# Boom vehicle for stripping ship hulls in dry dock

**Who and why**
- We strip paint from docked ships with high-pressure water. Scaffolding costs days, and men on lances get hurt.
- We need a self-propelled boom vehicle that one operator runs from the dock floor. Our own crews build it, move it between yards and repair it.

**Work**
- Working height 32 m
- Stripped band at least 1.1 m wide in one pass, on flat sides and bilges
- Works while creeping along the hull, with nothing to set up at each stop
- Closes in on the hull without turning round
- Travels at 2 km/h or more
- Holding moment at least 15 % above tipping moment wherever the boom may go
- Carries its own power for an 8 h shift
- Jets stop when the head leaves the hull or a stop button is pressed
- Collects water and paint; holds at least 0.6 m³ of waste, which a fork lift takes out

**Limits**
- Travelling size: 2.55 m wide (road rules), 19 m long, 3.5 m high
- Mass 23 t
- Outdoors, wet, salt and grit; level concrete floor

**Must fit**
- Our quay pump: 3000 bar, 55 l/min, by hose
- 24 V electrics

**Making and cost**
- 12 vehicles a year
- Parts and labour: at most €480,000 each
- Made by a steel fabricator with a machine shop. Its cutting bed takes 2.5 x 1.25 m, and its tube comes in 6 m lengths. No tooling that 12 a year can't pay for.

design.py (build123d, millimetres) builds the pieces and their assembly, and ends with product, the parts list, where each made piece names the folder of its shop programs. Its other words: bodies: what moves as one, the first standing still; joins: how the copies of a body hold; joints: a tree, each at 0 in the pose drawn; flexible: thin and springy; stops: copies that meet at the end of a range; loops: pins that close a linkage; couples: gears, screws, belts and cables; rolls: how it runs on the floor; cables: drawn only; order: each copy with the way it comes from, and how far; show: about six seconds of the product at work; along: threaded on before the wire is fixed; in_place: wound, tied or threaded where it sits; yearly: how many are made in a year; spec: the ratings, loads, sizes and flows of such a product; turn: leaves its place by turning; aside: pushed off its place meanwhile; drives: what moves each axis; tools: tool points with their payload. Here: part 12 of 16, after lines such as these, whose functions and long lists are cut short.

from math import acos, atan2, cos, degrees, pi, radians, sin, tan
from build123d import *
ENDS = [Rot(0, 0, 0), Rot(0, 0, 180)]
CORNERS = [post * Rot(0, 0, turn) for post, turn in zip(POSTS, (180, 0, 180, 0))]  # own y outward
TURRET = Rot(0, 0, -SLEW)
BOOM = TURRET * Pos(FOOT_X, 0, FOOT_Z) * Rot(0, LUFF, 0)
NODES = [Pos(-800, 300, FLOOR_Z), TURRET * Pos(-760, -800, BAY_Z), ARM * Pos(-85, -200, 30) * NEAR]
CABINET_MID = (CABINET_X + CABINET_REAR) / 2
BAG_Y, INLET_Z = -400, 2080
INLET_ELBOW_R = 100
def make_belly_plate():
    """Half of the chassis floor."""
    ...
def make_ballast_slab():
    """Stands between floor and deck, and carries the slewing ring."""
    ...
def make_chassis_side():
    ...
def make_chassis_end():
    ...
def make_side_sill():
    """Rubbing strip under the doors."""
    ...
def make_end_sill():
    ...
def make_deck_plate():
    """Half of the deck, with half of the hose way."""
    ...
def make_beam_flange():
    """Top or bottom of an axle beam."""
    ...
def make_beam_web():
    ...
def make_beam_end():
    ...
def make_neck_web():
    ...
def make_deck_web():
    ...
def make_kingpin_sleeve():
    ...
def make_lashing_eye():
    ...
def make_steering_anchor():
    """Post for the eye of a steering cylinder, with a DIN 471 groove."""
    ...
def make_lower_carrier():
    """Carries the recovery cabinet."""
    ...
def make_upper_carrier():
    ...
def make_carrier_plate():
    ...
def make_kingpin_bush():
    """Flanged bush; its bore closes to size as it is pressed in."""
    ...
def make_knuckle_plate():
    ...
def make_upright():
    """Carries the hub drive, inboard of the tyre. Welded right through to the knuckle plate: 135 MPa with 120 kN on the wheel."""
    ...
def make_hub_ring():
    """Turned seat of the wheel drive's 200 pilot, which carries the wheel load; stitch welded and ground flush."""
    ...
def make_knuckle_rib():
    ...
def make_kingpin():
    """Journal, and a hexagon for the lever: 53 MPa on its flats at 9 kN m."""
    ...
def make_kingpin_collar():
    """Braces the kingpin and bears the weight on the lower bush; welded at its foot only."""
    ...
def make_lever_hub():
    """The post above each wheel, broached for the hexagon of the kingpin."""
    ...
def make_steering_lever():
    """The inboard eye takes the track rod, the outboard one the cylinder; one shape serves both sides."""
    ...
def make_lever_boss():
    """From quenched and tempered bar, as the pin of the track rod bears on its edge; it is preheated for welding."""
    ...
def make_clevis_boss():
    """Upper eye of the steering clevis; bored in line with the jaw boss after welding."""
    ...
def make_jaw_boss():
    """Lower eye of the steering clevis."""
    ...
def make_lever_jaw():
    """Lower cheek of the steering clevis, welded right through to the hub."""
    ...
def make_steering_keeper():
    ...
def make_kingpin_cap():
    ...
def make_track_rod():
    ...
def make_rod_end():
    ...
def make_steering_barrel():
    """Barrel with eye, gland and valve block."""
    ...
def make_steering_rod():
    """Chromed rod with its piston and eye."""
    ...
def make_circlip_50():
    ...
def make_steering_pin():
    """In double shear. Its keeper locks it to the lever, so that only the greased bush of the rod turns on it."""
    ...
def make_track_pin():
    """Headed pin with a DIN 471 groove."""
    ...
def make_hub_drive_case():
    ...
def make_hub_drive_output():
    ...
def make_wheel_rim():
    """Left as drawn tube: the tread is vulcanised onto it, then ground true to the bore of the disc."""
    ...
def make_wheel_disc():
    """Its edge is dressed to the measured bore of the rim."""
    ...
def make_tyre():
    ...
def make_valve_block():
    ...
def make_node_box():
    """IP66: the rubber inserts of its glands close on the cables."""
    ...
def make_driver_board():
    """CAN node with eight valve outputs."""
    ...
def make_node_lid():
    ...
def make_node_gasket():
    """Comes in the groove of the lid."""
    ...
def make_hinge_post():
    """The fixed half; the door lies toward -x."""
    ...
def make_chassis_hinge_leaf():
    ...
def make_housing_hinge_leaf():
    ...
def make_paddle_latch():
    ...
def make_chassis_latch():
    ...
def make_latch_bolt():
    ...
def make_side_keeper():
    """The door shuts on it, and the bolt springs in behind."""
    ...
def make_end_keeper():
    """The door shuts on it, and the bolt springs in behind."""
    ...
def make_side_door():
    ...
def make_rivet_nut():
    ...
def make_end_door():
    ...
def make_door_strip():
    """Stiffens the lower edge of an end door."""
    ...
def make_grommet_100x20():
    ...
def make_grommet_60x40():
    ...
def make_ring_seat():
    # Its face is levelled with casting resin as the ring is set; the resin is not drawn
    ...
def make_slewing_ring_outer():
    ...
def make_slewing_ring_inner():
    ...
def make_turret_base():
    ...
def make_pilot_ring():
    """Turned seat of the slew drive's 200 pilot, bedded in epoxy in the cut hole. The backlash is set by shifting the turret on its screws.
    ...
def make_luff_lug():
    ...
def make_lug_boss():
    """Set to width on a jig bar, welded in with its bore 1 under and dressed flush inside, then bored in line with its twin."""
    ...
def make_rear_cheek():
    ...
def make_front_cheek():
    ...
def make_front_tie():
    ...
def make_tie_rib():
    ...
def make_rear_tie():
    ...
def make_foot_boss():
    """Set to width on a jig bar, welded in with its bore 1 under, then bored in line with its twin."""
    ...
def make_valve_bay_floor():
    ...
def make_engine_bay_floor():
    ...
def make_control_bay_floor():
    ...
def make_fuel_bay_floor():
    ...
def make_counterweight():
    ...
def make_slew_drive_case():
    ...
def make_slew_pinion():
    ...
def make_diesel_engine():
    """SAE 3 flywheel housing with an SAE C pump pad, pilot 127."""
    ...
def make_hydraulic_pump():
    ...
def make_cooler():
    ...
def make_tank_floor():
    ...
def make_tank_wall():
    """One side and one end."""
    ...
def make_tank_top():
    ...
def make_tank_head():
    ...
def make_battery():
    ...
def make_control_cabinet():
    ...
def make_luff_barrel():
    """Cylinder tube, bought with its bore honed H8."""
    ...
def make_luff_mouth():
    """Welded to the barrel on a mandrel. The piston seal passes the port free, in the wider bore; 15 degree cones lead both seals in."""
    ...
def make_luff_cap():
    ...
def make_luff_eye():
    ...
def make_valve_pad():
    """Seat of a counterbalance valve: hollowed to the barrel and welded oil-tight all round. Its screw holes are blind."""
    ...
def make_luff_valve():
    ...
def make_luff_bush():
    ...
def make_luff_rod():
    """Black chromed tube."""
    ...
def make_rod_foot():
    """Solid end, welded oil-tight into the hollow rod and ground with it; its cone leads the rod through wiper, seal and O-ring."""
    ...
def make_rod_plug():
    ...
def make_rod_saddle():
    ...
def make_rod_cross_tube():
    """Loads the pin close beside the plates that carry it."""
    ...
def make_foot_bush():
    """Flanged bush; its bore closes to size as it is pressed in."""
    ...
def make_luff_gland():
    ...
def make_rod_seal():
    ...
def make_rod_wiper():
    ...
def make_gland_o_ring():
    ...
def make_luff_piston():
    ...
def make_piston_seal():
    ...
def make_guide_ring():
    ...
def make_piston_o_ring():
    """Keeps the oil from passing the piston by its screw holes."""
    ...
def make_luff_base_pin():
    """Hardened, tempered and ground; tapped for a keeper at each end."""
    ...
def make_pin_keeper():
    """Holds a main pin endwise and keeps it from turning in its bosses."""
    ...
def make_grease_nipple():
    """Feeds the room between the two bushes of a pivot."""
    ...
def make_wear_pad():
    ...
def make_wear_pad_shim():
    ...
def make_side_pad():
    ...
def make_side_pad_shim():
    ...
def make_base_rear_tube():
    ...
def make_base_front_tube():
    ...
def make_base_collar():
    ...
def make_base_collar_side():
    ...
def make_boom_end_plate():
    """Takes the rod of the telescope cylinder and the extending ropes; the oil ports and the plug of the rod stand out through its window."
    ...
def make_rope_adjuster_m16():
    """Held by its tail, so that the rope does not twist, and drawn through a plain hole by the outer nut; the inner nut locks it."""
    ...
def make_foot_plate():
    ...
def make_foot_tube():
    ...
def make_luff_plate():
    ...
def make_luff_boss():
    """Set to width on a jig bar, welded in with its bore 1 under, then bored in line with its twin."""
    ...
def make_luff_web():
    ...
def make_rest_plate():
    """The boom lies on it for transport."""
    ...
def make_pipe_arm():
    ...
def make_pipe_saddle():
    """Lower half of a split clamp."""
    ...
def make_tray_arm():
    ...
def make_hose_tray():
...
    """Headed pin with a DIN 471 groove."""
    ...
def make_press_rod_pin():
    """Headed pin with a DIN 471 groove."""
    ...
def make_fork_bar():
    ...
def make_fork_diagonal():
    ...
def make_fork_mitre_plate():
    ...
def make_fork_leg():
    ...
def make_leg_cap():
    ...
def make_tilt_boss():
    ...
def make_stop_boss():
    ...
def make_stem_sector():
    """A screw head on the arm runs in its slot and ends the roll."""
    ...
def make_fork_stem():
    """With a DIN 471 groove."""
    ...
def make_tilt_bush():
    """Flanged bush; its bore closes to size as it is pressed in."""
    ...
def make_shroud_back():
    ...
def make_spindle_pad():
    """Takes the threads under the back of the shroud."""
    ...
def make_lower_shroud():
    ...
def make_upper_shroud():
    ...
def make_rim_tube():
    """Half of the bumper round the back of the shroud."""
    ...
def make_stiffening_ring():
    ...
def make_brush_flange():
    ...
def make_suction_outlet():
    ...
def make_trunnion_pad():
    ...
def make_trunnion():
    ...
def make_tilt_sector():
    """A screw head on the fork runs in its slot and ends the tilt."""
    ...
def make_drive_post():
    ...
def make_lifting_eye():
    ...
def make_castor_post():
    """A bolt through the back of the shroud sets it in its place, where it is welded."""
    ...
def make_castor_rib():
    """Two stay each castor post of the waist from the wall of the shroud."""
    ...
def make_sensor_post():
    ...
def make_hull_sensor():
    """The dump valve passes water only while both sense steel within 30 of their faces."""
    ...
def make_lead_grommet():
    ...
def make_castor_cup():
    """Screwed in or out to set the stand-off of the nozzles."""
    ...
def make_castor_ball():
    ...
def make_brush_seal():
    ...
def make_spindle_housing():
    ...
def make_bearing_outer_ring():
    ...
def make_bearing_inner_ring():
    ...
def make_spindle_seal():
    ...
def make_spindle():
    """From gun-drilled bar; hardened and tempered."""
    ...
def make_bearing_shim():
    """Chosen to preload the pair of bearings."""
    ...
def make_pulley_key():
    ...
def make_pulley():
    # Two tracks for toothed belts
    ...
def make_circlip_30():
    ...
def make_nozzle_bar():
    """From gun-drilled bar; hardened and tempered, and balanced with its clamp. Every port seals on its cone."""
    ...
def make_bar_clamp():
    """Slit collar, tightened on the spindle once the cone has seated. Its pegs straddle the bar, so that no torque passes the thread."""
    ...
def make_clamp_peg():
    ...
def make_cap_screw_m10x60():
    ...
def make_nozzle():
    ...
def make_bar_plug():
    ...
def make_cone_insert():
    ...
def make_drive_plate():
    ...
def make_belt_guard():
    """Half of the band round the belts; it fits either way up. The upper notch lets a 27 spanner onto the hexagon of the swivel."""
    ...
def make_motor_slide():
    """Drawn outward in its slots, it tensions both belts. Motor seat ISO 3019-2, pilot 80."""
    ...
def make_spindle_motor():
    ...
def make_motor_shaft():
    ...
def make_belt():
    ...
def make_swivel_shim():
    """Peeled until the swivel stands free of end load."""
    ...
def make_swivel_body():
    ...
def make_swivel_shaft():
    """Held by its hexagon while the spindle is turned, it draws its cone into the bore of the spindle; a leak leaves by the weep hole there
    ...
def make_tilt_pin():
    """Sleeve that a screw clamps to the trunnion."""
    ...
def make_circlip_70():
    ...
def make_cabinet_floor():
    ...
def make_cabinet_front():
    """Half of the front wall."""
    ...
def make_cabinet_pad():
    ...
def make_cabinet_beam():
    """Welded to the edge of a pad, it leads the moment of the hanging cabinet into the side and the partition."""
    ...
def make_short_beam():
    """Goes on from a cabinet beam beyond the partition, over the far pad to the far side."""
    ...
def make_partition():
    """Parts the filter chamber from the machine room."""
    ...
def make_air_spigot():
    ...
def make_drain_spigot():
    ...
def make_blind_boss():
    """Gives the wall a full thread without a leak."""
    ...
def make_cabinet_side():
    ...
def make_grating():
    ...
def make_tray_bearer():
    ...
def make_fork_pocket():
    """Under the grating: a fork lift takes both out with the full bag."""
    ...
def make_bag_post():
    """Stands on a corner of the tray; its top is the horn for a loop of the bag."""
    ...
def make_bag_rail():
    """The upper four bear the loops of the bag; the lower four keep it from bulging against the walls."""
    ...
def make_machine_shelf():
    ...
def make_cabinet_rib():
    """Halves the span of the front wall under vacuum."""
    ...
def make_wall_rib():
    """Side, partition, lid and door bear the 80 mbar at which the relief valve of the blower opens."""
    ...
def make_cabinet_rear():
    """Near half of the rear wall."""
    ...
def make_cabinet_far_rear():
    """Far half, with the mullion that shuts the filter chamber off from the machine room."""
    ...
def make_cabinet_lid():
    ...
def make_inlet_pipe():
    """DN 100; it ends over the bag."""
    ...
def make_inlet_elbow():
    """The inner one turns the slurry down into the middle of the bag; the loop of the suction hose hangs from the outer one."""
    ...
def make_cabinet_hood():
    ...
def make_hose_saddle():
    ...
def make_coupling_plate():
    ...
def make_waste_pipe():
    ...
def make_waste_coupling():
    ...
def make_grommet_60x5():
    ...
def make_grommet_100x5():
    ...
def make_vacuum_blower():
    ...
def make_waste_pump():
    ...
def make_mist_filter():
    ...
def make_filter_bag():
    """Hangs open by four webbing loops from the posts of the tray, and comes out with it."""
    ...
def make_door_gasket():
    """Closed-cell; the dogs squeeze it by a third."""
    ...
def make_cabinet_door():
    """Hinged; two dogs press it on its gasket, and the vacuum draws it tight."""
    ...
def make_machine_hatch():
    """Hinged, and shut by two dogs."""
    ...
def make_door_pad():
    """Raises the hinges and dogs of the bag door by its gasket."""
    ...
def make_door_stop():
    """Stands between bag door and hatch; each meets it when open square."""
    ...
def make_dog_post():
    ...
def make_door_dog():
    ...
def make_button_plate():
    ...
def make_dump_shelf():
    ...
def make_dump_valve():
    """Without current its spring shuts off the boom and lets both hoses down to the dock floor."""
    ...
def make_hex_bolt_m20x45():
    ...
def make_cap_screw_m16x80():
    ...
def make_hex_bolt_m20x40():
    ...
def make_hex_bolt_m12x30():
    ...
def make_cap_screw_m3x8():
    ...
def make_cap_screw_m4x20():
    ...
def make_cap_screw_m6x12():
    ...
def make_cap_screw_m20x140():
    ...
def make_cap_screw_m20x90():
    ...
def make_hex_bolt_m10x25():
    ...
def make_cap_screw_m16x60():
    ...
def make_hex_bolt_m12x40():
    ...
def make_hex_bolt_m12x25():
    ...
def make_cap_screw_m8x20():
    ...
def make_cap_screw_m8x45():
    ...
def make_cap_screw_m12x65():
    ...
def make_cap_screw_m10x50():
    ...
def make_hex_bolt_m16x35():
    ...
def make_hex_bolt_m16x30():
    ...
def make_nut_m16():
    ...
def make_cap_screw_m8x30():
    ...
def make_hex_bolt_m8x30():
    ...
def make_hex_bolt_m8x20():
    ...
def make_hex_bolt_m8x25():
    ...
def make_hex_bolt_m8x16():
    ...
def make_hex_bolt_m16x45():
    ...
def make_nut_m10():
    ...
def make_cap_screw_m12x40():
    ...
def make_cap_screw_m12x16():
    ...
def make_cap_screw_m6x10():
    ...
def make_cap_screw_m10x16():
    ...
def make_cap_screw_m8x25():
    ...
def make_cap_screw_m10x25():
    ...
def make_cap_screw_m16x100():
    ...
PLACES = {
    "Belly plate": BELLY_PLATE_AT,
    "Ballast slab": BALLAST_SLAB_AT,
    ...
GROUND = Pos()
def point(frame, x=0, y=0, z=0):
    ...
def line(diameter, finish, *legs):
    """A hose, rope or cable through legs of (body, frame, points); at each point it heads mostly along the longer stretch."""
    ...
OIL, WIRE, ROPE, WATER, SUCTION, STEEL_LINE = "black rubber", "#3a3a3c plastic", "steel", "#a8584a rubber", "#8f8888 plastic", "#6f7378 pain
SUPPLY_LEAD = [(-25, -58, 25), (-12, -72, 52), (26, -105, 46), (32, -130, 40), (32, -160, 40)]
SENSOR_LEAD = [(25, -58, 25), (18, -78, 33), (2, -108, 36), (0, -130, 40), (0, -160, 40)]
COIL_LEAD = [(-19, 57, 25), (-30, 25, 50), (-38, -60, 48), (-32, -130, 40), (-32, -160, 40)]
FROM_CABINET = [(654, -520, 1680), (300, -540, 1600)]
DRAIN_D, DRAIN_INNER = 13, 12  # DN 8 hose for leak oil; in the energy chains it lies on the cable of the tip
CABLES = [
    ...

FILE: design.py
    line(8, WIRE, ("turret", TURRET, [(654, -480, 1700), (300, -480, 1560), (60, -320, 1520), (50, -150, 1430), (50, 150, 1430),
        (60, 330, 1500), (500, 1000, 1450),
         (800, 1060, 1480), (1250, 1060, 1800), (1380, 1035, 2000), (1390, 1030, 2400), (1390, 980, 2445), (1400, 570, 2445), (1400, 532, 2465),
        (1400, 530, 2489)])),
    line(8, WIRE, ("turret", TURRET, [(654, -440, 1720), (300, -440, 1620), (60, -330, 1535), (60, -215, 1535), (200, -160, 1620),
        (900, -140, 1750), (1380, 203, 2440)]),
         ("boom", BOOM, [(-250, 203, 40), (-420, 190, 224)])),
    # Down through the slewing ring
    *[line(d, finish, ("turret", TURRET, [*(FROM_CABINET if finish == WIRE else [(-964, -790 + s, 1505), (-500, -690, 1510 + s)]),
        (-170, -560, 1470 + s), (-150, -330, 1465 + s), (-130 + s, -140, 1440),
           (-100 + s, -40, 1300)]), ("chassis", GROUND, [(-100 + s, -s, 1000), (-250, -s, 700), *end]))
      for d, s, finish, end in ((25, 0, OIL, [(-560, 0, 420), (-744, 0, 350)]), (25, 30, OIL, [(-560, -30, 420), (-744, -40, 350)]),
                                (10, 60, WIRE, [(-560, 40, 450), (-720, 60, 340), (-764, 100, 321),
                                    *[point(NODES[0], *p) for p in SUPPLY_LEAD[::-1]]]))],
    line(DRAIN_D, OIL, ("turret", TURRET, [(-964, -695, 1510), (-500, -660, 1480), (-200, -560, 1460), (-175, -330, 1465), (-150, -140, 1450),
        (-125, -40, 1300)]), ("chassis", GROUND, [(-125, 25, 1000), (-250, 25, 700), (-560, 25, 430), (-744, 20, 380)])),
    line(10, WIRE, ("chassis", NODES[0], [*COIL_LEAD, (-32, -200, 48), (-32, -240, 160), (-30, -310, 182)])),
    line(8, WIRE, ("chassis", NODES[0], [*SENSOR_LEAD, (0, -205, 55), (10, -270, 230), (0, -450, 182)])),
    # Wheel drives with their encoders and case drains, and steering
    *[line(d, finish, ("chassis", GROUND, [(-800 + s, -150, 462), (-790 + s, -100, 640)] if k < 2 else [(-744, -90, 340 + s),
        (-560, -50, 500 + s), (600, -50, 600 + s)]),
           ("chassis", ENDS[k // 2], [(-800, side * 380, 780 + s), (-930, side * 570, 800 + s), (-1060, side * 580, 800 + s),
               (-1230, side * 480, 700 + s)]),
           (f"knuckle {k + 1}", CORNERS[k], [(s, -480, 480), (s, -390, 355), (s, -301, 340)]))
      for k, side in enumerate((-1, 1, -1, 1)) for d, s, finish in ((18, -18, OIL), (18, 18, OIL), (8, 0, WIRE), (DRAIN_D, -36, OIL))],
    *[line(d, finish, ("chassis", GROUND, [(-830 + s, -280, 462)] if k == 1 else [(-744, -130, 340 + s), (-560, -20, 580 + s), (600, -20, 680 + s)]),
           ("chassis", ENDS[k - 1], [(-820 + s, -300, 950), (-820 + s, -300, 1130), (-900, -300 + s, 1230), (-971, -300 + s, 1175)]))
      for k in (1, 2) for d, s, finish in ((12, -16, OIL), (12, 16, OIL), (8, 0, WIRE))],
    # Brake release and case drain of the two wheel drives of the front axle are linked along the face of its beam
    *[line(14, OIL, ("knuckle 1", CORNERS[0], [(s, -301, 320), (s, -400, 340), (s + 40, -460, 480)]),
           ("chassis", GROUND, [(-1400, -520, 760), (-1400, -430, 900 + s), (-1395, -250, 950 + s), (-1395, 250, 950 + s), (-1400, 430, 900 + s),
               (-1400, 520, 760)]),
           ("knuckle 2", CORNERS[1], [(-s - 40, -460, 480), (-s, -400, 340), (-s, -301, 320)])) for s in (0, 36)],
    # Blower and waste pump
    *[line(16, OIL, ("chassis", GROUND, [(-744, -200, 340 + s), (-560, 90, 420 + s), (600, 90, 500 + s), (850, 520, 780 + s),
        (960, 560, 790 + s), (1100, 560, 790 + s),
           (1450, 680, 830 + s), (1950, 680, 1200), (2030, s - BAG_Y, 1950), (2150, s - BAG_Y, INLET_Z), (2300, s - BAG_Y, 2060), *end]))
      for s, end in ((0, [(2500, 850, 1500), (2500, 850, 1312)]), (20, [(2950, 800, 1500), (3000, 800, 1197)]))],
    line(16, OIL, ("chassis", GROUND, [(2576, 850, 1235), (2760, 830, 1220), (2939, 800, 1135)])),  # the two motors run in series
    # A soft drop hose leads from the elbow down into the bag; it bends aside when the tray is drawn out
    line(100, SUCTION, ("chassis", Pos(CABINET_MID, BAG_Y, INLET_Z - INLET_ELBOW_R), [(0, 0, -2), (0, 0, -200)])),
]

if __name__ == "__main__":
    belly_plate = make_belly_plate()
    ballast_slab = make_ballast_slab()
    chassis_side = make_chassis_side()
    chassis_end = make_chassis_end()
    side_sill = make_side_sill()
    end_sill = make_end_sill()
    deck_plate = make_deck_plate()
    beam_flange = make_beam_flange()
    beam_web = make_beam_web()
    beam_end = make_beam_end()
    neck_web = make_neck_web()
    deck_web = make_deck_web()
    kingpin_sleeve = make_kingpin_sleeve()
    lashing_eye = make_lashing_eye()
    steering_anchor = make_steering_anchor()
    lower_carrier = make_lower_carrier()
    upper_carrier = make_upper_carrier()
    carrier_plate = make_carrier_plate()
    kingpin_bush = make_kingpin_bush()
    knuckle_plate = make_knuckle_plate()
    upright = make_upright()
    hub_ring = make_hub_ring()
    knuckle_rib = make_knuckle_rib()
    kingpin = make_kingpin()
    kingpin_collar = make_kingpin_collar()
    lever_hub = make_lever_hub()
    steering_lever = make_steering_lever()
    lever_boss = make_lever_boss()
    clevis_boss = make_clevis_boss()
    jaw_boss = make_jaw_boss()
    lever_jaw = make_lever_jaw()
    steering_keeper = make_steering_keeper()
    kingpin_cap = make_kingpin_cap()
    hex_bolt_m20x45 = make_hex_bolt_m20x45()
    track_rod = make_track_rod()
    rod_end = make_rod_end()
    steering_barrel = make_steering_barrel()
    steering_rod = make_steering_rod()
    circlip_50 = make_circlip_50()
    steering_pin = make_steering_pin()
    track_pin = make_track_pin()
    hub_drive_case = make_hub_drive_case()
    hub_drive_output = make_hub_drive_output()
    cap_screw_m16x80 = make_cap_screw_m16x80()
    wheel_rim = make_wheel_rim()
    wheel_disc = make_wheel_disc()
    tyre = make_tyre()
    hex_bolt_m20x40 = make_hex_bolt_m20x40()
    valve_block = make_valve_block()
    hex_bolt_m12x30 = make_hex_bolt_m12x30()
    node_box = make_node_box()
    driver_board = make_driver_board()
    node_lid = make_node_lid()
    node_gasket = make_node_gasket()
    cap_screw_m3x8 = make_cap_screw_m3x8()
    cap_screw_m4x20 = make_cap_screw_m4x20()
    cap_screw_m6x12 = make_cap_screw_m6x12()
    hinge_post = make_hinge_post()
    chassis_hinge_leaf = make_chassis_hinge_leaf()
    housing_hinge_leaf = make_housing_hinge_leaf()
    paddle_latch = make_paddle_latch()
    chassis_latch = make_chassis_latch()
    latch_bolt = make_latch_bolt()
    side_keeper = make_side_keeper()
    end_keeper = make_end_keeper()
    side_door = make_side_door()
    rivet_nut = make_rivet_nut()
    end_door = make_end_door()
    door_strip = make_door_strip()
    grommet_100x20 = make_grommet_100x20()
    grommet_60x40 = make_grommet_60x40()
    ring_seat = make_ring_seat()
    slewing_ring_outer = make_slewing_ring_outer()
    slewing_ring_inner = make_slewing_ring_inner()
    cap_screw_m20x140 = make_cap_screw_m20x140()
    turret_base = make_turret_base()
    pilot_ring = make_pilot_ring()
    luff_lug = make_luff_lug()
    lug_boss = make_lug_boss()
    rear_cheek = make_rear_cheek()
    front_cheek = make_front_cheek()
    front_tie = make_front_tie()
    tie_rib = make_tie_rib()
    rear_tie = make_rear_tie()
    foot_boss = make_foot_boss()
    valve_bay_floor = make_valve_bay_floor()
    engine_bay_floor = make_engine_bay_floor()
    control_bay_floor = make_control_bay_floor()
    fuel_bay_floor = make_fuel_bay_floor()
    counterweight = make_counterweight()
    cap_screw_m20x90 = make_cap_screw_m20x90()
    hex_bolt_m10x25 = make_hex_bolt_m10x25()
    slew_drive_case = make_slew_drive_case()
    slew_pinion = make_slew_pinion()
    cap_screw_m16x60 = make_cap_screw_m16x60()
    diesel_engine = make_diesel_engine()
    hydraulic_pump = make_hydraulic_pump()
    hex_bolt_m12x40 = make_hex_bolt_m12x40()
    hex_bolt_m12x25 = make_hex_bolt_m12x25()
    cooler = make_cooler()
    tank_floor = make_tank_floor()
    tank_wall = make_tank_wall()
    tank_top = make_tank_top()
    tank_head = make_tank_head()
    cap_screw_m8x20 = make_cap_screw_m8x20()
    battery = make_battery()
    control_cabinet = make_control_cabinet()
    luff_barrel = make_luff_barrel()
    luff_mouth = make_luff_mouth()
    luff_cap = make_luff_cap()
    luff_eye = make_luff_eye()
    valve_pad = make_valve_pad()
    luff_valve = make_luff_valve()
    cap_screw_m8x45 = make_cap_screw_m8x45()
    luff_bush = make_luff_bush()
    luff_rod = make_luff_rod()
    rod_foot = make_rod_foot()
    rod_plug = make_rod_plug()
    rod_saddle = make_rod_saddle()
    rod_cross_tube = make_rod_cross_tube()
    foot_bush = make_foot_bush()
    luff_gland = make_luff_gland()
    rod_seal = make_rod_seal()
    rod_wiper = make_rod_wiper()
    gland_o_ring = make_gland_o_ring()
    luff_piston = make_luff_piston()
    piston_seal = make_piston_seal()
    guide_ring = make_guide_ring()
    piston_o_ring = make_piston_o_ring()
    cap_screw_m12x65 = make_cap_screw_m12x65()
    cap_screw_m10x50 = make_cap_screw_m10x50()
    luff_base_pin = make_luff_base_pin()
    pin_keeper = make_pin_keeper()
    grease_nipple = make_grease_nipple()
    hex_bolt_m16x35 = make_hex_bolt_m16x35()
    hex_bolt_m16x30 = make_hex_bolt_m16x30()
    wear_pad = make_wear_pad()
    wear_pad_shim = make_wear_pad_shim()
    side_pad = make_side_pad()
    side_pad_shim = make_side_pad_shim()
    base_rear_tube = make_base_rear_tube()
    base_front_tube = make_base_front_tube()
    base_collar = make_base_collar()
    base_collar_side = make_base_collar_side()
    boom_end_plate = make_boom_end_plate()
    rope_adjuster_m16 = make_rope_adjuster_m16()
    nut_m16 = make_nut_m16()
    foot_plate = make_foot_plate()
    foot_tube = make_foot_tube()
    luff_plate = make_luff_plate()
    luff_boss = make_luff_boss()
    luff_web = make_luff_web()
    rest_plate = make_rest_plate()
    pipe_arm = make_pipe_arm()
    pipe_saddle = make_pipe_saddle()
    tray_arm = make_tray_arm()
    hose_tray = make_hose_tray()
    trough_arm = make_trough_arm()
    chain_trough = make_chain_trough()
    outer_pipe = make_outer_pipe()
    outer_pipe_gland = make_outer_pipe_gland()
    outer_guide_ring = make_outer_guide_ring()
    outer_pipe_seal = make_outer_pipe_seal()
    pipe_cap = make_pipe_cap()
    cap_screw_m8x30 = make_cap_screw_m8x30()
    middle_rear_tube = make_middle_rear_tube()
    middle_front_tube = make_middle_front_tube()
    middle_collar = make_middle_collar()
    middle_collar_side = make_middle_collar_side()
    sheave_lug = make_sheave_lug()
    carrier_arm = make_carrier_arm()
    chain_carrier = make_chain_carrier()
    push_tube = make_push_tube()
    push_post = make_push_post()
    push_gusset = make_push_gusset()
    post_splice = make_post_splice()
    post_cap = make_post_cap()
    carrier_bridge = make_carrier_bridge()
    carrier_gusset = make_carrier_gusset()
    arm_gusset = make_arm_gusset()
    carrier_skid = make_carrier_skid()
    skid_sleeve = make_skid_sleeve()
    chain_end = make_chain_end()
    middle_pipe_bracket = make_middle_pipe_bracket()
    middle_pipe = make_middle_pipe()
    middle_pipe_mount = make_middle_pipe_mount()
    middle_pipe_clip = make_middle_pipe_clip()
    middle_tail_ring = make_middle_tail_ring()
    middle_pipe_gland = make_middle_pipe_gland()
    middle_guide_ring = make_middle_guide_ring()
    middle_pipe_seal = make_middle_pipe_seal()
    return_sheave = make_return_sheave()
    return_pin = make_return_pin()
    circlip_25 = make_circlip_25()
    hex_bolt_m8x30 = make_hex_bolt_m8x30()
    hex_bolt_m8x20 = make_hex_bolt_m8x20()
    fly_rear_tube = make_fly_rear_tube()
    fly_front_tube = make_fly_front_tube()
    tip_plate = make_tip_plate()
    tip_doubler = make_tip_doubler()
    guard_post = make_guard_post()
    guard_bow = make_guard_bow()
    valve_shelf = make_valve_shelf()
    inner_pipe_bracket = make_inner_pipe_bracket()
    inner_pipe = make_inner_pipe()
    inner_pipe_mount = make_inner_pipe_mount()
    inner_pipe_clip = make_inner_pipe_clip()
    inner_tail_ring = make_inner_tail_ring()
    hex_bolt_m8x25 = make_hex_bolt_m8x25()
    hex_bolt_m8x16 = make_hex_bolt_m8x16()
    telescope_barrel = make_telescope_barrel()
    telescope_rod = make_telescope_rod()
    ram_shim = make_ram_shim()
    ram_shoe = make_ram_shoe()
    shoe_sleeve = make_shoe_sleeve()
    cap_screw_m6x30 = make_cap_screw_m6x30()
    extend_sheave = make_extend_sheave()
    sheave_pin = make_sheave_pin()
    circlip_40 = make_circlip_40()
    fly_anchor = make_fly_anchor()
    ram_rest = make_ram_rest()
    rest_sleeve = make_rest_sleeve()
    cap_screw_m6x16 = make_cap_screw_m6x16()
    rope_terminal_m16 = make_rope_terminal_m16()
    rope_terminal_m10 = make_rope_terminal_m10()
    hex_bolt_m16x45 = make_hex_bolt_m16x45()
    mouth_anchor = make_mouth_anchor()
    rope_adjuster_m10 = make_rope_adjuster_m10()
    nut_m10 = make_nut_m10()
    boom_angle_sensor = make_boom_angle_sensor()
    hand_hole_cover = make_hand_hole_cover()
    length_reel = make_length_reel()
    foot_pin = make_foot_pin()
    luff_top_pin = make_luff_top_pin()
    near_hood = make_near_hood()
    far_hood = make_far_hood()
    near_front_door = make_near_front_door()
    far_front_door = make_far_front_door()
    near_roof = make_near_roof()
    far_roof = make_far_roof()
    tail_panel = make_tail_panel()
    inner_panel = make_inner_panel()
    side_panel = make_side_panel()
    hinge_plate = make_hinge_plate()
    engine_panel = make_engine_panel()
    rear_door = make_rear_door()
    housing_post = make_housing_post()
    panel_post = make_panel_post()
    door_keeper = make_door_keeper()
    nose_keeper = make_nose_keeper()
    nose_post = make_nose_post()
    post_foot = make_post_foot()
    louvre = make_louvre()
    stop_button = make_stop_button()
    beacon = make_beacon()
    tip_valve_block = make_tip_valve_block()
    wrist_flange = make_wrist_flange()
    wrist_cheek = make_wrist_cheek()
    wrist_rib = make_wrist_rib()
    wrist_tube = make_wrist_tube()
    wrist_bush = make_wrist_bush()
    pitch_barrel = make_pitch_barrel()
    pitch_rod = make_pitch_rod()
    crank_pin = make_crank_pin()
    tip_pin = make_tip_pin()
    roll_drive_case = make_roll_drive_case()
    roll_drive_output = make_roll_drive_output()
    roll_flange = make_roll_flange()
    press_cheek = make_press_cheek()
    node_stay = make_node_stay()
    node_plate = make_node_plate()
    cap_screw_m12x40 = make_cap_screw_m12x40()
    press_link = make_press_link()
    link_eye = make_link_eye()
    press_lug = make_press_lug()
    arm_root = make_arm_root()
    arm_diagonal = make_arm_diagonal()
    arm_end = make_arm_end()
    knee_plate = make_knee_plate()
    arm_mitre_plate = make_arm_mitre_plate()
    stem_block = make_stem_block()
    stem_sleeve = make_stem_sleeve()
    link_bush = make_link_bush()
    stem_bush = make_stem_bush()
    cap_screw_m12x16 = make_cap_screw_m12x16()

    grease_cup = make_grease_cup()
    press_barrel = make_press_barrel()
    press_rod = make_press_rod()
    press_base_pin = make_press_base_pin()
    press_rod_pin = make_press_rod_pin()
    cap_screw_m6x10 = make_cap_screw_m6x10()
    fork_bar = make_fork_bar()
    fork_diagonal = make_fork_diagonal()
    fork_mitre_plate = make_fork_mitre_plate()
    fork_leg = make_fork_leg()
    leg_cap = make_leg_cap()
    tilt_boss = make_tilt_boss()
    stop_boss = make_stop_boss()
    stem_sector = make_stem_sector()
    fork_stem = make_fork_stem()
    tilt_bush = make_tilt_bush()
    cap_screw_m10x16 = make_cap_screw_m10x16()
    shroud_back = make_shroud_back()
    spindle_pad = make_spindle_pad()
    lower_shroud = make_lower_shroud()
    upper_shroud = make_upper_shroud()
    rim_tube = make_rim_tube()
    stiffening_ring = make_stiffening_ring()
    brush_flange = make_brush_flange()
    suction_outlet = make_suction_outlet()
    trunnion_pad = make_trunnion_pad()
    trunnion = make_trunnion()
    tilt_sector = make_tilt_sector()
    drive_post = make_drive_post()
    lifting_eye = make_lifting_eye()
    castor_post = make_castor_post()
    castor_rib = make_castor_rib()
    sensor_post = make_sensor_post()
    hull_sensor = make_hull_sensor()
    lead_grommet = make_lead_grommet()
    castor_cup = make_castor_cup()
    castor_ball = make_castor_ball()
    brush_seal = make_brush_seal()
    spindle_housing = make_spindle_housing()
    bearing_outer_ring = make_bearing_outer_ring()
    bearing_inner_ring = make_bearing_inner_ring()
    spindle_seal = make_spindle_seal()
    spindle = make_spindle()
    bearing_shim = make_bearing_shim()
    pulley_key = make_pulley_key()
    pulley = make_pulley()
    circlip_30 = make_circlip_30()
    cap_screw_m8x25 = make_cap_screw_m8x25()
    nozzle_bar = make_nozzle_bar()
    bar_clamp = make_bar_clamp()
    clamp_peg = make_clamp_peg()
    cap_screw_m10x60 = make_cap_screw_m10x60()
    nozzle = make_nozzle()
    bar_plug = make_bar_plug()
    cone_insert = make_cone_insert()
    drive_plate = make_drive_plate()
    belt_guard = make_belt_guard()
    motor_slide = make_motor_slide()
    spindle_motor = make_spindle_motor()
    motor_shaft = make_motor_shaft()
    cap_screw_m10x25 = make_cap_screw_m10x25()
    belt = make_belt()
    swivel_shim = make_swivel_shim()
    swivel_body = make_swivel_body()
    swivel_shaft = make_swivel_shaft()
    tilt_pin = make_tilt_pin()
    cap_screw_m16x100 = make_cap_screw_m16x100()
    circlip_70 = make_circlip_70()
    cabinet_floor = make_cabinet_floor()
    cabinet_front = make_cabinet_front()
    cabinet_pad = make_cabinet_pad()
    cabinet_beam = make_cabinet_beam()
    short_beam = make_short_beam()
    partition = make_partition()
    air_spigot = make_air_spigot()
    drain_spigot = make_drain_spigot()
    blind_boss = make_blind_boss()
    cabinet_side = make_cabinet_side()
    grating = make_grating()
    tray_bearer = make_tray_bearer()
    fork_pocket = make_fork_pocket()
    bag_post = make_bag_post()
    bag_rail = make_bag_rail()
    machine_shelf = make_machine_shelf()
    cabinet_rib = make_cabinet_rib()
    wall_rib = make_wall_rib()
    cabinet_rear = make_cabinet_rear()
    cabinet_far_rear = make_cabinet_far_rear()
    cabinet_lid = make_cabinet_lid()
    inlet_pipe = make_inlet_pipe()
    inlet_elbow = make_inlet_elbow()
    cabinet_hood = make_cabinet_hood()
    hose_saddle = make_hose_saddle()
    coupling_plate = make_coupling_plate()
    waste_pipe = make_waste_pipe()
    waste_coupling = make_waste_coupling()
    grommet_60x5 = make_grommet_60x5()
    grommet_100x5 = make_grommet_100x5()
    vacuum_blower = make_vacuum_blower()
    waste_pump = make_waste_pump()
    mist_filter = make_mist_filter()
    filter_bag = make_filter_bag()
    door_gasket = make_door_gasket()
    cabinet_door = make_cabinet_door()
    machine_hatch = make_machine_hatch()
    door_pad = make_door_pad()
    door_stop = make_door_stop()
    dog_post = make_dog_post()
    door_dog = make_door_dog()
    button_plate = make_button_plate()
    dump_shelf = make_dump_shelf()
    dump_valve = make_dump_valve()
    assembly = Compound(children=[
        *[place * belly_plate for place in PLACES["Belly plate"]],  # Belly plate
        *[place * ballast_slab for place in PLACES["Ballast slab"]],  # Ballast slab
        *[place * chassis_side for place in PLACES["Chassis side"]],  # Chassis side
        *[place * chassis_end for place in PLACES["Chassis end"]],  # Chassis end
        *[place * side_sill for place in PLACES["Side sill"]],  # Side sill
        *[place * end_sill for place in PLACES["End sill"]],  # End sill
        *[place * deck_plate for place in PLACES["Deck plate"]],  # Deck plate
        *[place * beam_flange for place in PLACES["Beam flange"]],  # Beam flange
        *[place * beam_web for place in PLACES["Beam web"]],  # Beam web
        *[place * beam_end for place in PLACES["Beam end"]],  # Beam end
        *[place * neck_web for place in PLACES["Neck web"]],  # Neck web
        *[place * deck_web for place in PLACES["Deck web"]],  # Deck web
        *[place * kingpin_sleeve for place in PLACES["Kingpin sleeve"]],  # Kingpin sleeve
        *[place * lashing_eye for place in PLACES["Lashing eye"]],  # Lashing eye
        *[place * steering_anchor for place in PLACES["Steering anchor"]],  # Steering anchor
        *[place * lower_carrier for place in PLACES["Lower carrier"]],  # Lower carrier
        *[place * upper_carrier for place in PLACES["Upper carrier"]],  # Upper carrier
        *[place * carrier_plate for place in PLACES["Carrier plate"]],  # Carrier plate
        *[place * kingpin_bush for place in PLACES["Kingpin bush"]],  # Kingpin bush
        *[place * knuckle_plate for place in PLACES["Knuckle plate"]],  # Knuckle plate
        *[place * upright for place in PLACES["Upright"]],  # Upright
        *[place * hub_ring for place in PLACES["Hub ring"]],  # Hub ring
        *[place * knuckle_rib for place in PLACES["Knuckle rib"]],  # Knuckle rib
        *[place * kingpin for place in PLACES["Kingpin"]],  # Kingpin
        *[place * kingpin_collar for place in PLACES["Kingpin collar"]],  # Kingpin collar
        *[place * lever_hub for place in PLACES["Lever hub"]],  # Lever hub
        *[place * steering_lever for place in PLACES["Steering lever"]],  # Steering lever
        *[place * lever_boss for place in PLACES["Lever boss"]],  # Lever boss
        *[place * clevis_boss for place in PLACES["Clevis boss"]],  # Clevis boss
        *[place * jaw_boss for place in PLACES["Jaw boss"]],  # Jaw boss
        *[place * lever_jaw for place in PLACES["Lever jaw"]],  # Lever jaw
        *[place * steering_keeper for place in PLACES["Steering keeper"]],  # Steering keeper
        *[place * kingpin_cap for place in PLACES["Kingpin cap"]],  # Kingpin cap
        *[place * hex_bolt_m20x45 for place in PLACES["Hex bolt M20x45"]],  # Hex bolt M20x45
        *[place * track_rod for place in PLACES["Track rod"]],  # Track rod
        *[place * rod_end for place in PLACES["Rod end"]],  # Rod end
        *[place * steering_barrel for place in PLACES["Steering barrel"]],  # Steering barrel
        *[place * steering_rod for place in PLACES["Steering rod"]],  # Steering rod
        *[place * circlip_50 for place in PLACES["Circlip 50"]],  # Circlip 50
        *[place * steering_pin for place in PLACES["Steering pin"]],  # Steering pin
        *[place * track_pin for place in PLACES["Track pin"]],  # Track pin
        *[place * hub_drive_case for place in PLACES["Hub drive case"]],  # Hub drive case
        *[place * hub_drive_output for place in PLACES["Hub drive output"]],  # Hub drive output
        *[place * cap_screw_m16x80 for place in PLACES["Cap screw M16x80"]],  # Cap screw M16x80
        *[place * wheel_rim for place in PLACES["Wheel rim"]],  # Wheel rim
        *[place * wheel_disc for place in PLACES["Wheel disc"]],  # Wheel disc
        *[place * tyre for place in PLACES["Tyre"]],  # Tyre
        *[place * hex_bolt_m20x40 for place in PLACES["Hex bolt M20x40"]],  # Hex bolt M20x40
        *[place * valve_block for place in PLACES["Valve block"]],  # Valve block
        *[place * hex_bolt_m12x30 for place in PLACES["Hex bolt M12x30"]],  # Hex bolt M12x30
        *[place * node_box for place in PLACES["Node box"]],  # Node box
        *[place * driver_board for place in PLACES["Driver board"]],  # Driver board
        *[place * node_lid for place in PLACES["Node lid"]],  # Node lid
        *[place * node_gasket for place in PLACES["Node gasket"]],  # Node gasket
        *[place * cap_screw_m3x8 for place in PLACES["Cap screw M3x8"]],  # Cap screw M3x8
        *[place * cap_screw_m4x20 for place in PLACES["Cap screw M4x20"]],  # Cap screw M4x20
        *[place * cap_screw_m6x12 for place in PLACES["Cap screw M6x12"]],  # Cap screw M6x12
        *[place * hinge_post for place in PLACES["Hinge post"]],  # Hinge post
        *[place * chassis_hinge_leaf for place in PLACES["Chassis hinge leaf"]],  # Chassis hinge leaf
        *[place * housing_hinge_leaf for place in PLACES["Housing hinge leaf"]],  # Housing hinge leaf
        *[place * paddle_latch for place in PLACES["Paddle latch"]],  # Paddle latch
        *[place * chassis_latch for place in PLACES["Chassis latch"]],  # Chassis latch
        *[place * latch_bolt for place in PLACES["Latch bolt"]],  # Latch bolt
        *[place * side_keeper for place in PLACES["Side keeper"]],  # Side keeper
        *[place * end_keeper for place in PLACES["End keeper"]],  # End keeper
        *[place * side_door for place in PLACES["Side door"]],  # Side door
        *[place * rivet_nut for place in PLACES["Rivet nut"]],  # Rivet nut
        *[place * end_door for place in PLACES["End door"]],  # End door
        *[place * door_strip for place in PLACES["Door strip"]],  # Door strip
        *[place * grommet_100x20 for place in PLACES["Grommet 100x20"]],  # Grommet 100x20
        *[place * grommet_60x40 for place in PLACES["Grommet 60x40"]],  # Grommet 60x40
        *[place * ring_seat for place in PLACES["Ring seat"]],  # Ring seat
        *[place * slewing_ring_outer for place in PLACES["Slewing ring outer"]],  # Slewing ring outer
        *[place * slewing_ring_inner for place in PLACES["Slewing ring inner"]],  # Slewing ring inner
        *[place * cap_screw_m20x140 for place in PLACES["Cap screw M20x140"]],  # Cap screw M20x140
        *[place * turret_base for place in PLACES["Turret base"]],  # Turret base
        *[place * pilot_ring for place in PLACES["Pilot ring"]],  # Pilot ring
        *[place * luff_lug for place in PLACES["Luff lug"]],  # Luff lug
        *[place * lug_boss for place in PLACES["Lug boss"]],  # Lug boss
        *[place * rear_cheek for place in PLACES["Rear cheek"]],  # Rear cheek
        *[place * front_cheek for place in PLACES["Front cheek"]],  # Front cheek
        *[place * front_tie for place in PLACES["Front tie"]],  # Front tie
        *[place * tie_rib for place in PLACES["Tie rib"]],  # Tie rib
        *[place * rear_tie for place in PLACES["Rear tie"]],  # Rear tie
        *[place * foot_boss for place in PLACES["Foot boss"]],  # Foot boss
        *[place * valve_bay_floor for place in PLACES["Valve bay floor"]],  # Valve bay floor
        *[place * engine_bay_floor for place in PLACES["Engine bay floor"]],  # Engine bay floor
        *[place * control_bay_floor for place in PLACES["Control bay floor"]],  # Control bay floor
        *[place * fuel_bay_floor for place in PLACES["Fuel bay floor"]],  # Fuel bay floor
        *[place * counterweight for place in PLACES["Counterweight"]],  # Counterweight
        *[place * cap_screw_m20x90 for place in PLACES["Cap screw M20x90"]],  # Cap screw M20x90
        *[place * hex_bolt_m10x25 for place in PLACES["Hex bolt M10x25"]],  # Hex bolt M10x25
        *[place * slew_drive_case for place in PLACES["Slew drive case"]],  # Slew drive case
        *[place * slew_pinion for place in PLACES["Slew pinion"]],  # Slew pinion
        *[place * cap_screw_m16x60 for place in PLACES["Cap screw M16x60"]],  # Cap screw M16x60
        *[place * diesel_engine for place in PLACES["Diesel engine"]],  # Diesel engine
        *[place * hydraulic_pump for place in PLACES["Hydraulic pump"]],  # Hydraulic pump
        *[place * hex_bolt_m12x40 for place in PLACES["Hex bolt M12x40"]],  # Hex bolt M12x40
        *[place * hex_bolt_m12x25 for place in PLACES["Hex bolt M12x25"]],  # Hex bolt M12x25
        *[place * cooler for place in PLACES["Cooler"]],  # Cooler
        *[place * tank_floor for place in PLACES["Tank floor"]],  # Tank floor
        *[place * tank_wall for place in PLACES["Tank wall"]],  # Tank wall
        *[place * tank_top for place in PLACES["Tank top"]],  # Tank top
        *[place * tank_head for place in PLACES["Tank head"]],  # Tank head
        *[place * cap_screw_m8x20 for place in PLACES["Cap screw M8x20"]],  # Cap screw M8x20
        *[place * battery for place in PLACES["Battery"]],  # Battery
        *[place * control_cabinet for place in PLACES["Control cabinet"]],  # Control cabinet
        *[place * luff_barrel for place in PLACES["Luff barrel"]],  # Luff barrel
        *[place * luff_mouth for place in PLACES["Luff mouth"]],  # Luff mouth
        *[place * luff_cap for place in PLACES["Luff cap"]],  # Luff cap
        *[place * luff_eye for place in PLACES["Luff eye"]],  # Luff eye
        *[place * valve_pad for place in PLACES["Valve pad"]],  # Valve pad
        *[place * luff_valve for place in PLACES["Luff valve"]],  # Luff valve
        *[place * cap_screw_m8x45 for place in PLACES["Cap screw M8x45"]],  # Cap screw M8x45
        *[place * luff_bush for place in PLACES["Luff bush"]],  # Luff bush
        *[place * luff_rod for place in PLACES["Luff rod"]],  # Luff rod
        *[place * rod_foot for place in PLACES["Rod foot"]],  # Rod foot
        *[place * rod_plug for place in PLACES["Rod plug"]],  # Rod plug
        *[place * rod_saddle for place in PLACES["Rod saddle"]],  # Rod saddle
        *[place * rod_cross_tube for place in PLACES["Rod cross tube"]],  # Rod cross tube
        *[place * foot_bush for place in PLACES["Foot bush"]],  # Foot bush
        *[place * luff_gland for place in PLACES["Luff gland"]],  # Luff gland
        *[place * rod_seal for place in PLACES["Rod seal"]],  # Rod seal
        *[place * rod_wiper for place in PLACES["Rod wiper"]],  # Rod wiper
        *[place * gland_o_ring for place in PLACES["Gland O-ring"]],  # Gland O-ring
        *[place * luff_piston for place in PLACES["Luff piston"]],  # Luff piston
        *[place * piston_seal for place in PLACES["Piston seal"]],  # Piston seal
        *[place * guide_ring for place in PLACES["Guide ring"]],  # Guide ring
        *[place * piston_o_ring for place in PLACES["Piston O-ring"]],  # Piston O-ring
        *[place * cap_screw_m12x65 for place in PLACES["Cap screw M12x65"]],  # Cap screw M12x65
        *[place * cap_screw_m10x50 for place in PLACES["Cap screw M10x50"]],  # Cap screw M10x50
        *[place * luff_base_pin for place in PLACES["Luff base pin"]],  # Luff base pin
        *[place * pin_keeper for place in PLACES["Pin keeper"]],  # Pin keeper
        *[place * grease_nipple for place in PLACES["Grease nipple"]],  # Grease nipple
        *[place * hex_bolt_m16x35 for place in PLACES["Hex bolt M16x35"]],  # Hex bolt M16x35
        *[place * hex_bolt_m16x30 for place in PLACES["Hex bolt M16x30"]],  # Hex bolt M16x30
        *[place * wear_pad for place in PLACES["Wear pad"]],  # Wear pad
        *[place * wear_pad_shim for place in PLACES["Wear pad shim"]],  # Wear pad shim
        *[place * side_pad for place in PLACES["Side pad"]],  # Side pad
        *[place * side_pad_shim for place in PLACES["Side pad shim"]],  # Side pad shim
        *[place * base_rear_tube for place in PLACES["Base rear tube"]],  # Base rear tube
        *[place * base_front_tube for place in PLACES["Base front tube"]],  # Base front tube
        *[place * base_collar for place in PLACES["Base collar"]],  # Base collar
        *[place * base_collar_side for place in PLACES["Base collar side"]],  # Base collar side
        *[place * boom_end_plate for place in PLACES["Boom end plate"]],  # Boom end plate
        *[place * rope_adjuster_m16 for place in PLACES["Rope adjuster M16"]],  # Rope adjuster M16
        *[place * nut_m16 for place in PLACES["Nut M16"]],  # Nut M16
        *[place * foot_plate for place in PLACES["Foot plate"]],  # Foot plate
        *[place * foot_tube for place in PLACES["Foot tube"]],  # Foot tube
        *[place * luff_plate for place in PLACES["Luff plate"]],  # Luff plate
        *[place * luff_boss for place in PLACES["Luff boss"]],  # Luff boss
        *[place * luff_web for place in PLACES["Luff web"]],  # Luff web
        *[place * rest_plate for place in PLACES["Rest plate"]],  # Rest plate
        *[place * pipe_arm for place in PLACES["Pipe arm"]],  # Pipe arm
        *[place * pipe_saddle for place in PLACES["Pipe saddle"]],  # Pipe saddle
        *[place * tray_arm for place in PLACES["Tray arm"]],  # Tray arm
        *[place * hose_tray for place in PLACES["Hose tray"]],  # Hose tray
        *[place * trough_arm for place in PLACES["Trough arm"]],  # Trough arm
        *[place * chain_trough for place in PLACES["Chain trough"]],  # Chain trough
        *[place * outer_pipe for place in PLACES["Outer pipe"]],  # Outer pipe
        *[place * outer_pipe_gland for place in PLACES["Outer pipe gland"]],  # Outer pipe gland
        *[place * outer_guide_ring for place in PLACES["Outer guide ring"]],  # Outer guide ring
        *[place * outer_pipe_seal for place in PLACES["Outer pipe seal"]],  # Outer pipe seal
        *[place * pipe_cap for place in PLACES["Pipe cap"]],  # Pipe cap
        *[place * cap_screw_m8x30 for place in PLACES["Cap screw M8x30"]],  # Cap screw M8x30
        *[place * middle_rear_tube for place in PLACES["Middle rear tube"]],  # Middle rear tube
        *[place * middle_front_tube for place in PLACES["Middle front tube"]],  # Middle front tube
        *[place * middle_collar for place in PLACES["Middle collar"]],  # Middle collar
        *[place * middle_collar_side for place in PLACES["Middle collar side"]],  # Middle collar side
        *[place * sheave_lug for place in PLACES["Sheave lug"]],  # Sheave lug
        *[place * carrier_arm for place in PLACES["Carrier arm"]],  # Carrier arm
        *[place * chain_carrier for place in PLACES["Chain carrier"]],  # Chain carrier
        *[place * push_tube for place in PLACES["Push tube"]],  # Push tube
        *[place * push_post for place in PLACES["Push post"]],  # Push post
        *[place * push_gusset for place in PLACES["Push gusset"]],  # Push gusset
        *[place * post_splice for place in PLACES["Post splice"]],  # Post splice
        *[place * post_cap for place in PLACES["Post cap"]],  # Post cap
        *[place * carrier_bridge for place in PLACES["Carrier bridge"]],  # Carrier bridge
        *[place * carrier_gusset for place in PLACES["Carrier gusset"]],  # Carrier gusset
        *[place * arm_gusset for place in PLACES["Arm gusset"]],  # Arm gusset
        *[place * carrier_skid for place in PLACES["Carrier skid"]],  # Carrier skid
        *[place * skid_sleeve for place in PLACES["Skid sleeve"]],  # Skid sleeve
        *[place * chain_end for place in PLACES["Chain end"]],  # Chain end
        *[place * middle_pipe_bracket for place in PLACES["Middle pipe bracket"]],  # Middle pipe bracket
        *[place * middle_pipe for place in PLACES["Middle pipe"]],  # Middle pipe
        *[place * middle_pipe_mount for place in PLACES["Middle pipe mount"]],  # Middle pipe mount
        *[place * middle_pipe_clip for place in PLACES["Middle pipe clip"]],  # Middle pipe clip
        *[place * middle_tail_ring for place in PLACES["Middle tail ring"]],  # Middle tail ring
        *[place * middle_pipe_gland for place in PLACES["Middle pipe gland"]],  # Middle pipe gland
        *[place * middle_guide_ring for place in PLACES["Middle guide ring"]],  # Middle guide ring
        *[place * middle_pipe_seal for place in PLACES["Middle pipe seal"]],  # Middle pipe seal
        *[place * return_sheave for place in PLACES["Return sheave"]],  # Return sheave
        *[place * return_pin for place in PLACES["Return pin"]],  # Return pin
        *[place * circlip_25 for place in PLACES["Circlip 25"]],  # Circlip 25
        *[place * hex_bolt_m8x30 for place in PLACES["Hex bolt M8x30"]],  # Hex bolt M8x30
        *[place * hex_bolt_m8x20 for place in PLACES["Hex bolt M8x20"]],  # Hex bolt M8x20
        *[place * fly_rear_tube for place in PLACES["Fly rear tube"]],  # Fly rear tube
        *[place * fly_front_tube for place in PLACES["Fly front tube"]],  # Fly front tube
        *[place * tip_plate for place in PLACES["Tip plate"]],  # Tip plate
        *[place * tip_doubler for place in PLACES["Tip doubler"]],  # Tip doubler
        *[place * guard_post for place in PLACES["Guard post"]],  # Guard post
        *[place * guard_bow for place in PLACES["Guard bow"]],  # Guard bow
        *[place * valve_shelf for place in PLACES["Valve shelf"]],  # Valve shelf
        *[place * inner_pipe_bracket for place in PLACES["Inner pipe bracket"]],  # Inner pipe bracket
        *[place * inner_pipe for place in PLACES["Inner pipe"]],  # Inner pipe
        *[place * inner_pipe_mount for place in PLACES["Inner pipe mount"]],  # Inner pipe mount
        *[place * inner_pipe_clip for place in PLACES["Inner pipe clip"]],  # Inner pipe clip
        *[place * inner_tail_ring for place in PLACES["Inner tail ring"]],  # Inner tail ring
        *[place * hex_bolt_m8x25 for place in PLACES["Hex bolt M8x25"]],  # Hex bolt M8x25
        *[place * hex_bolt_m8x16 for place in PLACES["Hex bolt M8x16"]],  # Hex bolt M8x16
        *[place * telescope_barrel for place in PLACES["Telescope barrel"]],  # Telescope barrel
        *[place * telescope_rod for place in PLACES["Telescope rod"]],  # Telescope rod
        *[place * ram_shim for place in PLACES["Ram shim"]],  # Ram shim
        *[place * ram_shoe for place in PLACES["Ram shoe"]],  # Ram shoe
        *[place * shoe_sleeve for place in PLACES["Shoe sleeve"]],  # Shoe sleeve
        *[place * cap_screw_m6x30 for place in PLACES["Cap screw M6x30"]],  # Cap screw M6x30
        *[place * extend_sheave for place in PLACES["Extend sheave"]],  # Extend sheave
        *[place * sheave_pin for place in PLACES["Sheave pin"]],  # Sheave pin
        *[place * circlip_40 for place in PLACES["Circlip 40"]],  # Circlip 40
        *[place * fly_anchor for place in PLACES["Fly anchor"]],  # Fly anchor
        *[place * ram_rest for place in PLACES["Ram rest"]],  # Ram rest
        *[place * rest_sleeve for place in PLACES["Rest sleeve"]],  # Rest sleeve
        *[place * cap_screw_m6x16 for place in PLACES["Cap screw M6x16"]],  # Cap screw M6x16
        *[place * rope_terminal_m16 for place in PLACES["Rope terminal M16"]],  # Rope terminal M16
        *[place * rope_terminal_m10 for place in PLACES["Rope terminal M10"]],  # Rope terminal M10
        *[place * hex_bolt_m16x45 for place in PLACES["Hex bolt M16x45"]],  # Hex bolt M16x45
        *[place * mouth_anchor for place in PLACES["Mouth anchor"]],  # Mouth anchor
        *[place * rope_adjuster_m10 for place in PLACES["Rope adjuster M10"]],  # Rope adjuster M10
        *[place * nut_m10 for place in PLACES["Nut M10"]],  # Nut M10
        *[place * boom_angle_sensor for place in PLACES["Boom angle sensor"]],  # Boom angle sensor
        *[place * hand_hole_cover for place in PLACES["Hand hole cover"]],  # Hand hole cover
        *[place * length_reel for place in PLACES["Length reel"]],  # Length reel
        *[place * foot_pin for place in PLACES["Foot pin"]],  # Foot pin
        *[place * luff_top_pin for place in PLACES["Luff top pin"]],  # Luff top pin
        *[place * near_hood for place in PLACES["Near hood"]],  # Near hood
        *[place * far_hood for place in PLACES["Far hood"]],  # Far hood
        *[place * near_front_door for place in PLACES["Near front door"]],  # Near front door
        *[place * far_front_door for place in PLACES["Far front door"]],  # Far front door
        *[place * near_roof for place in PLACES["Near roof"]],  # Near roof
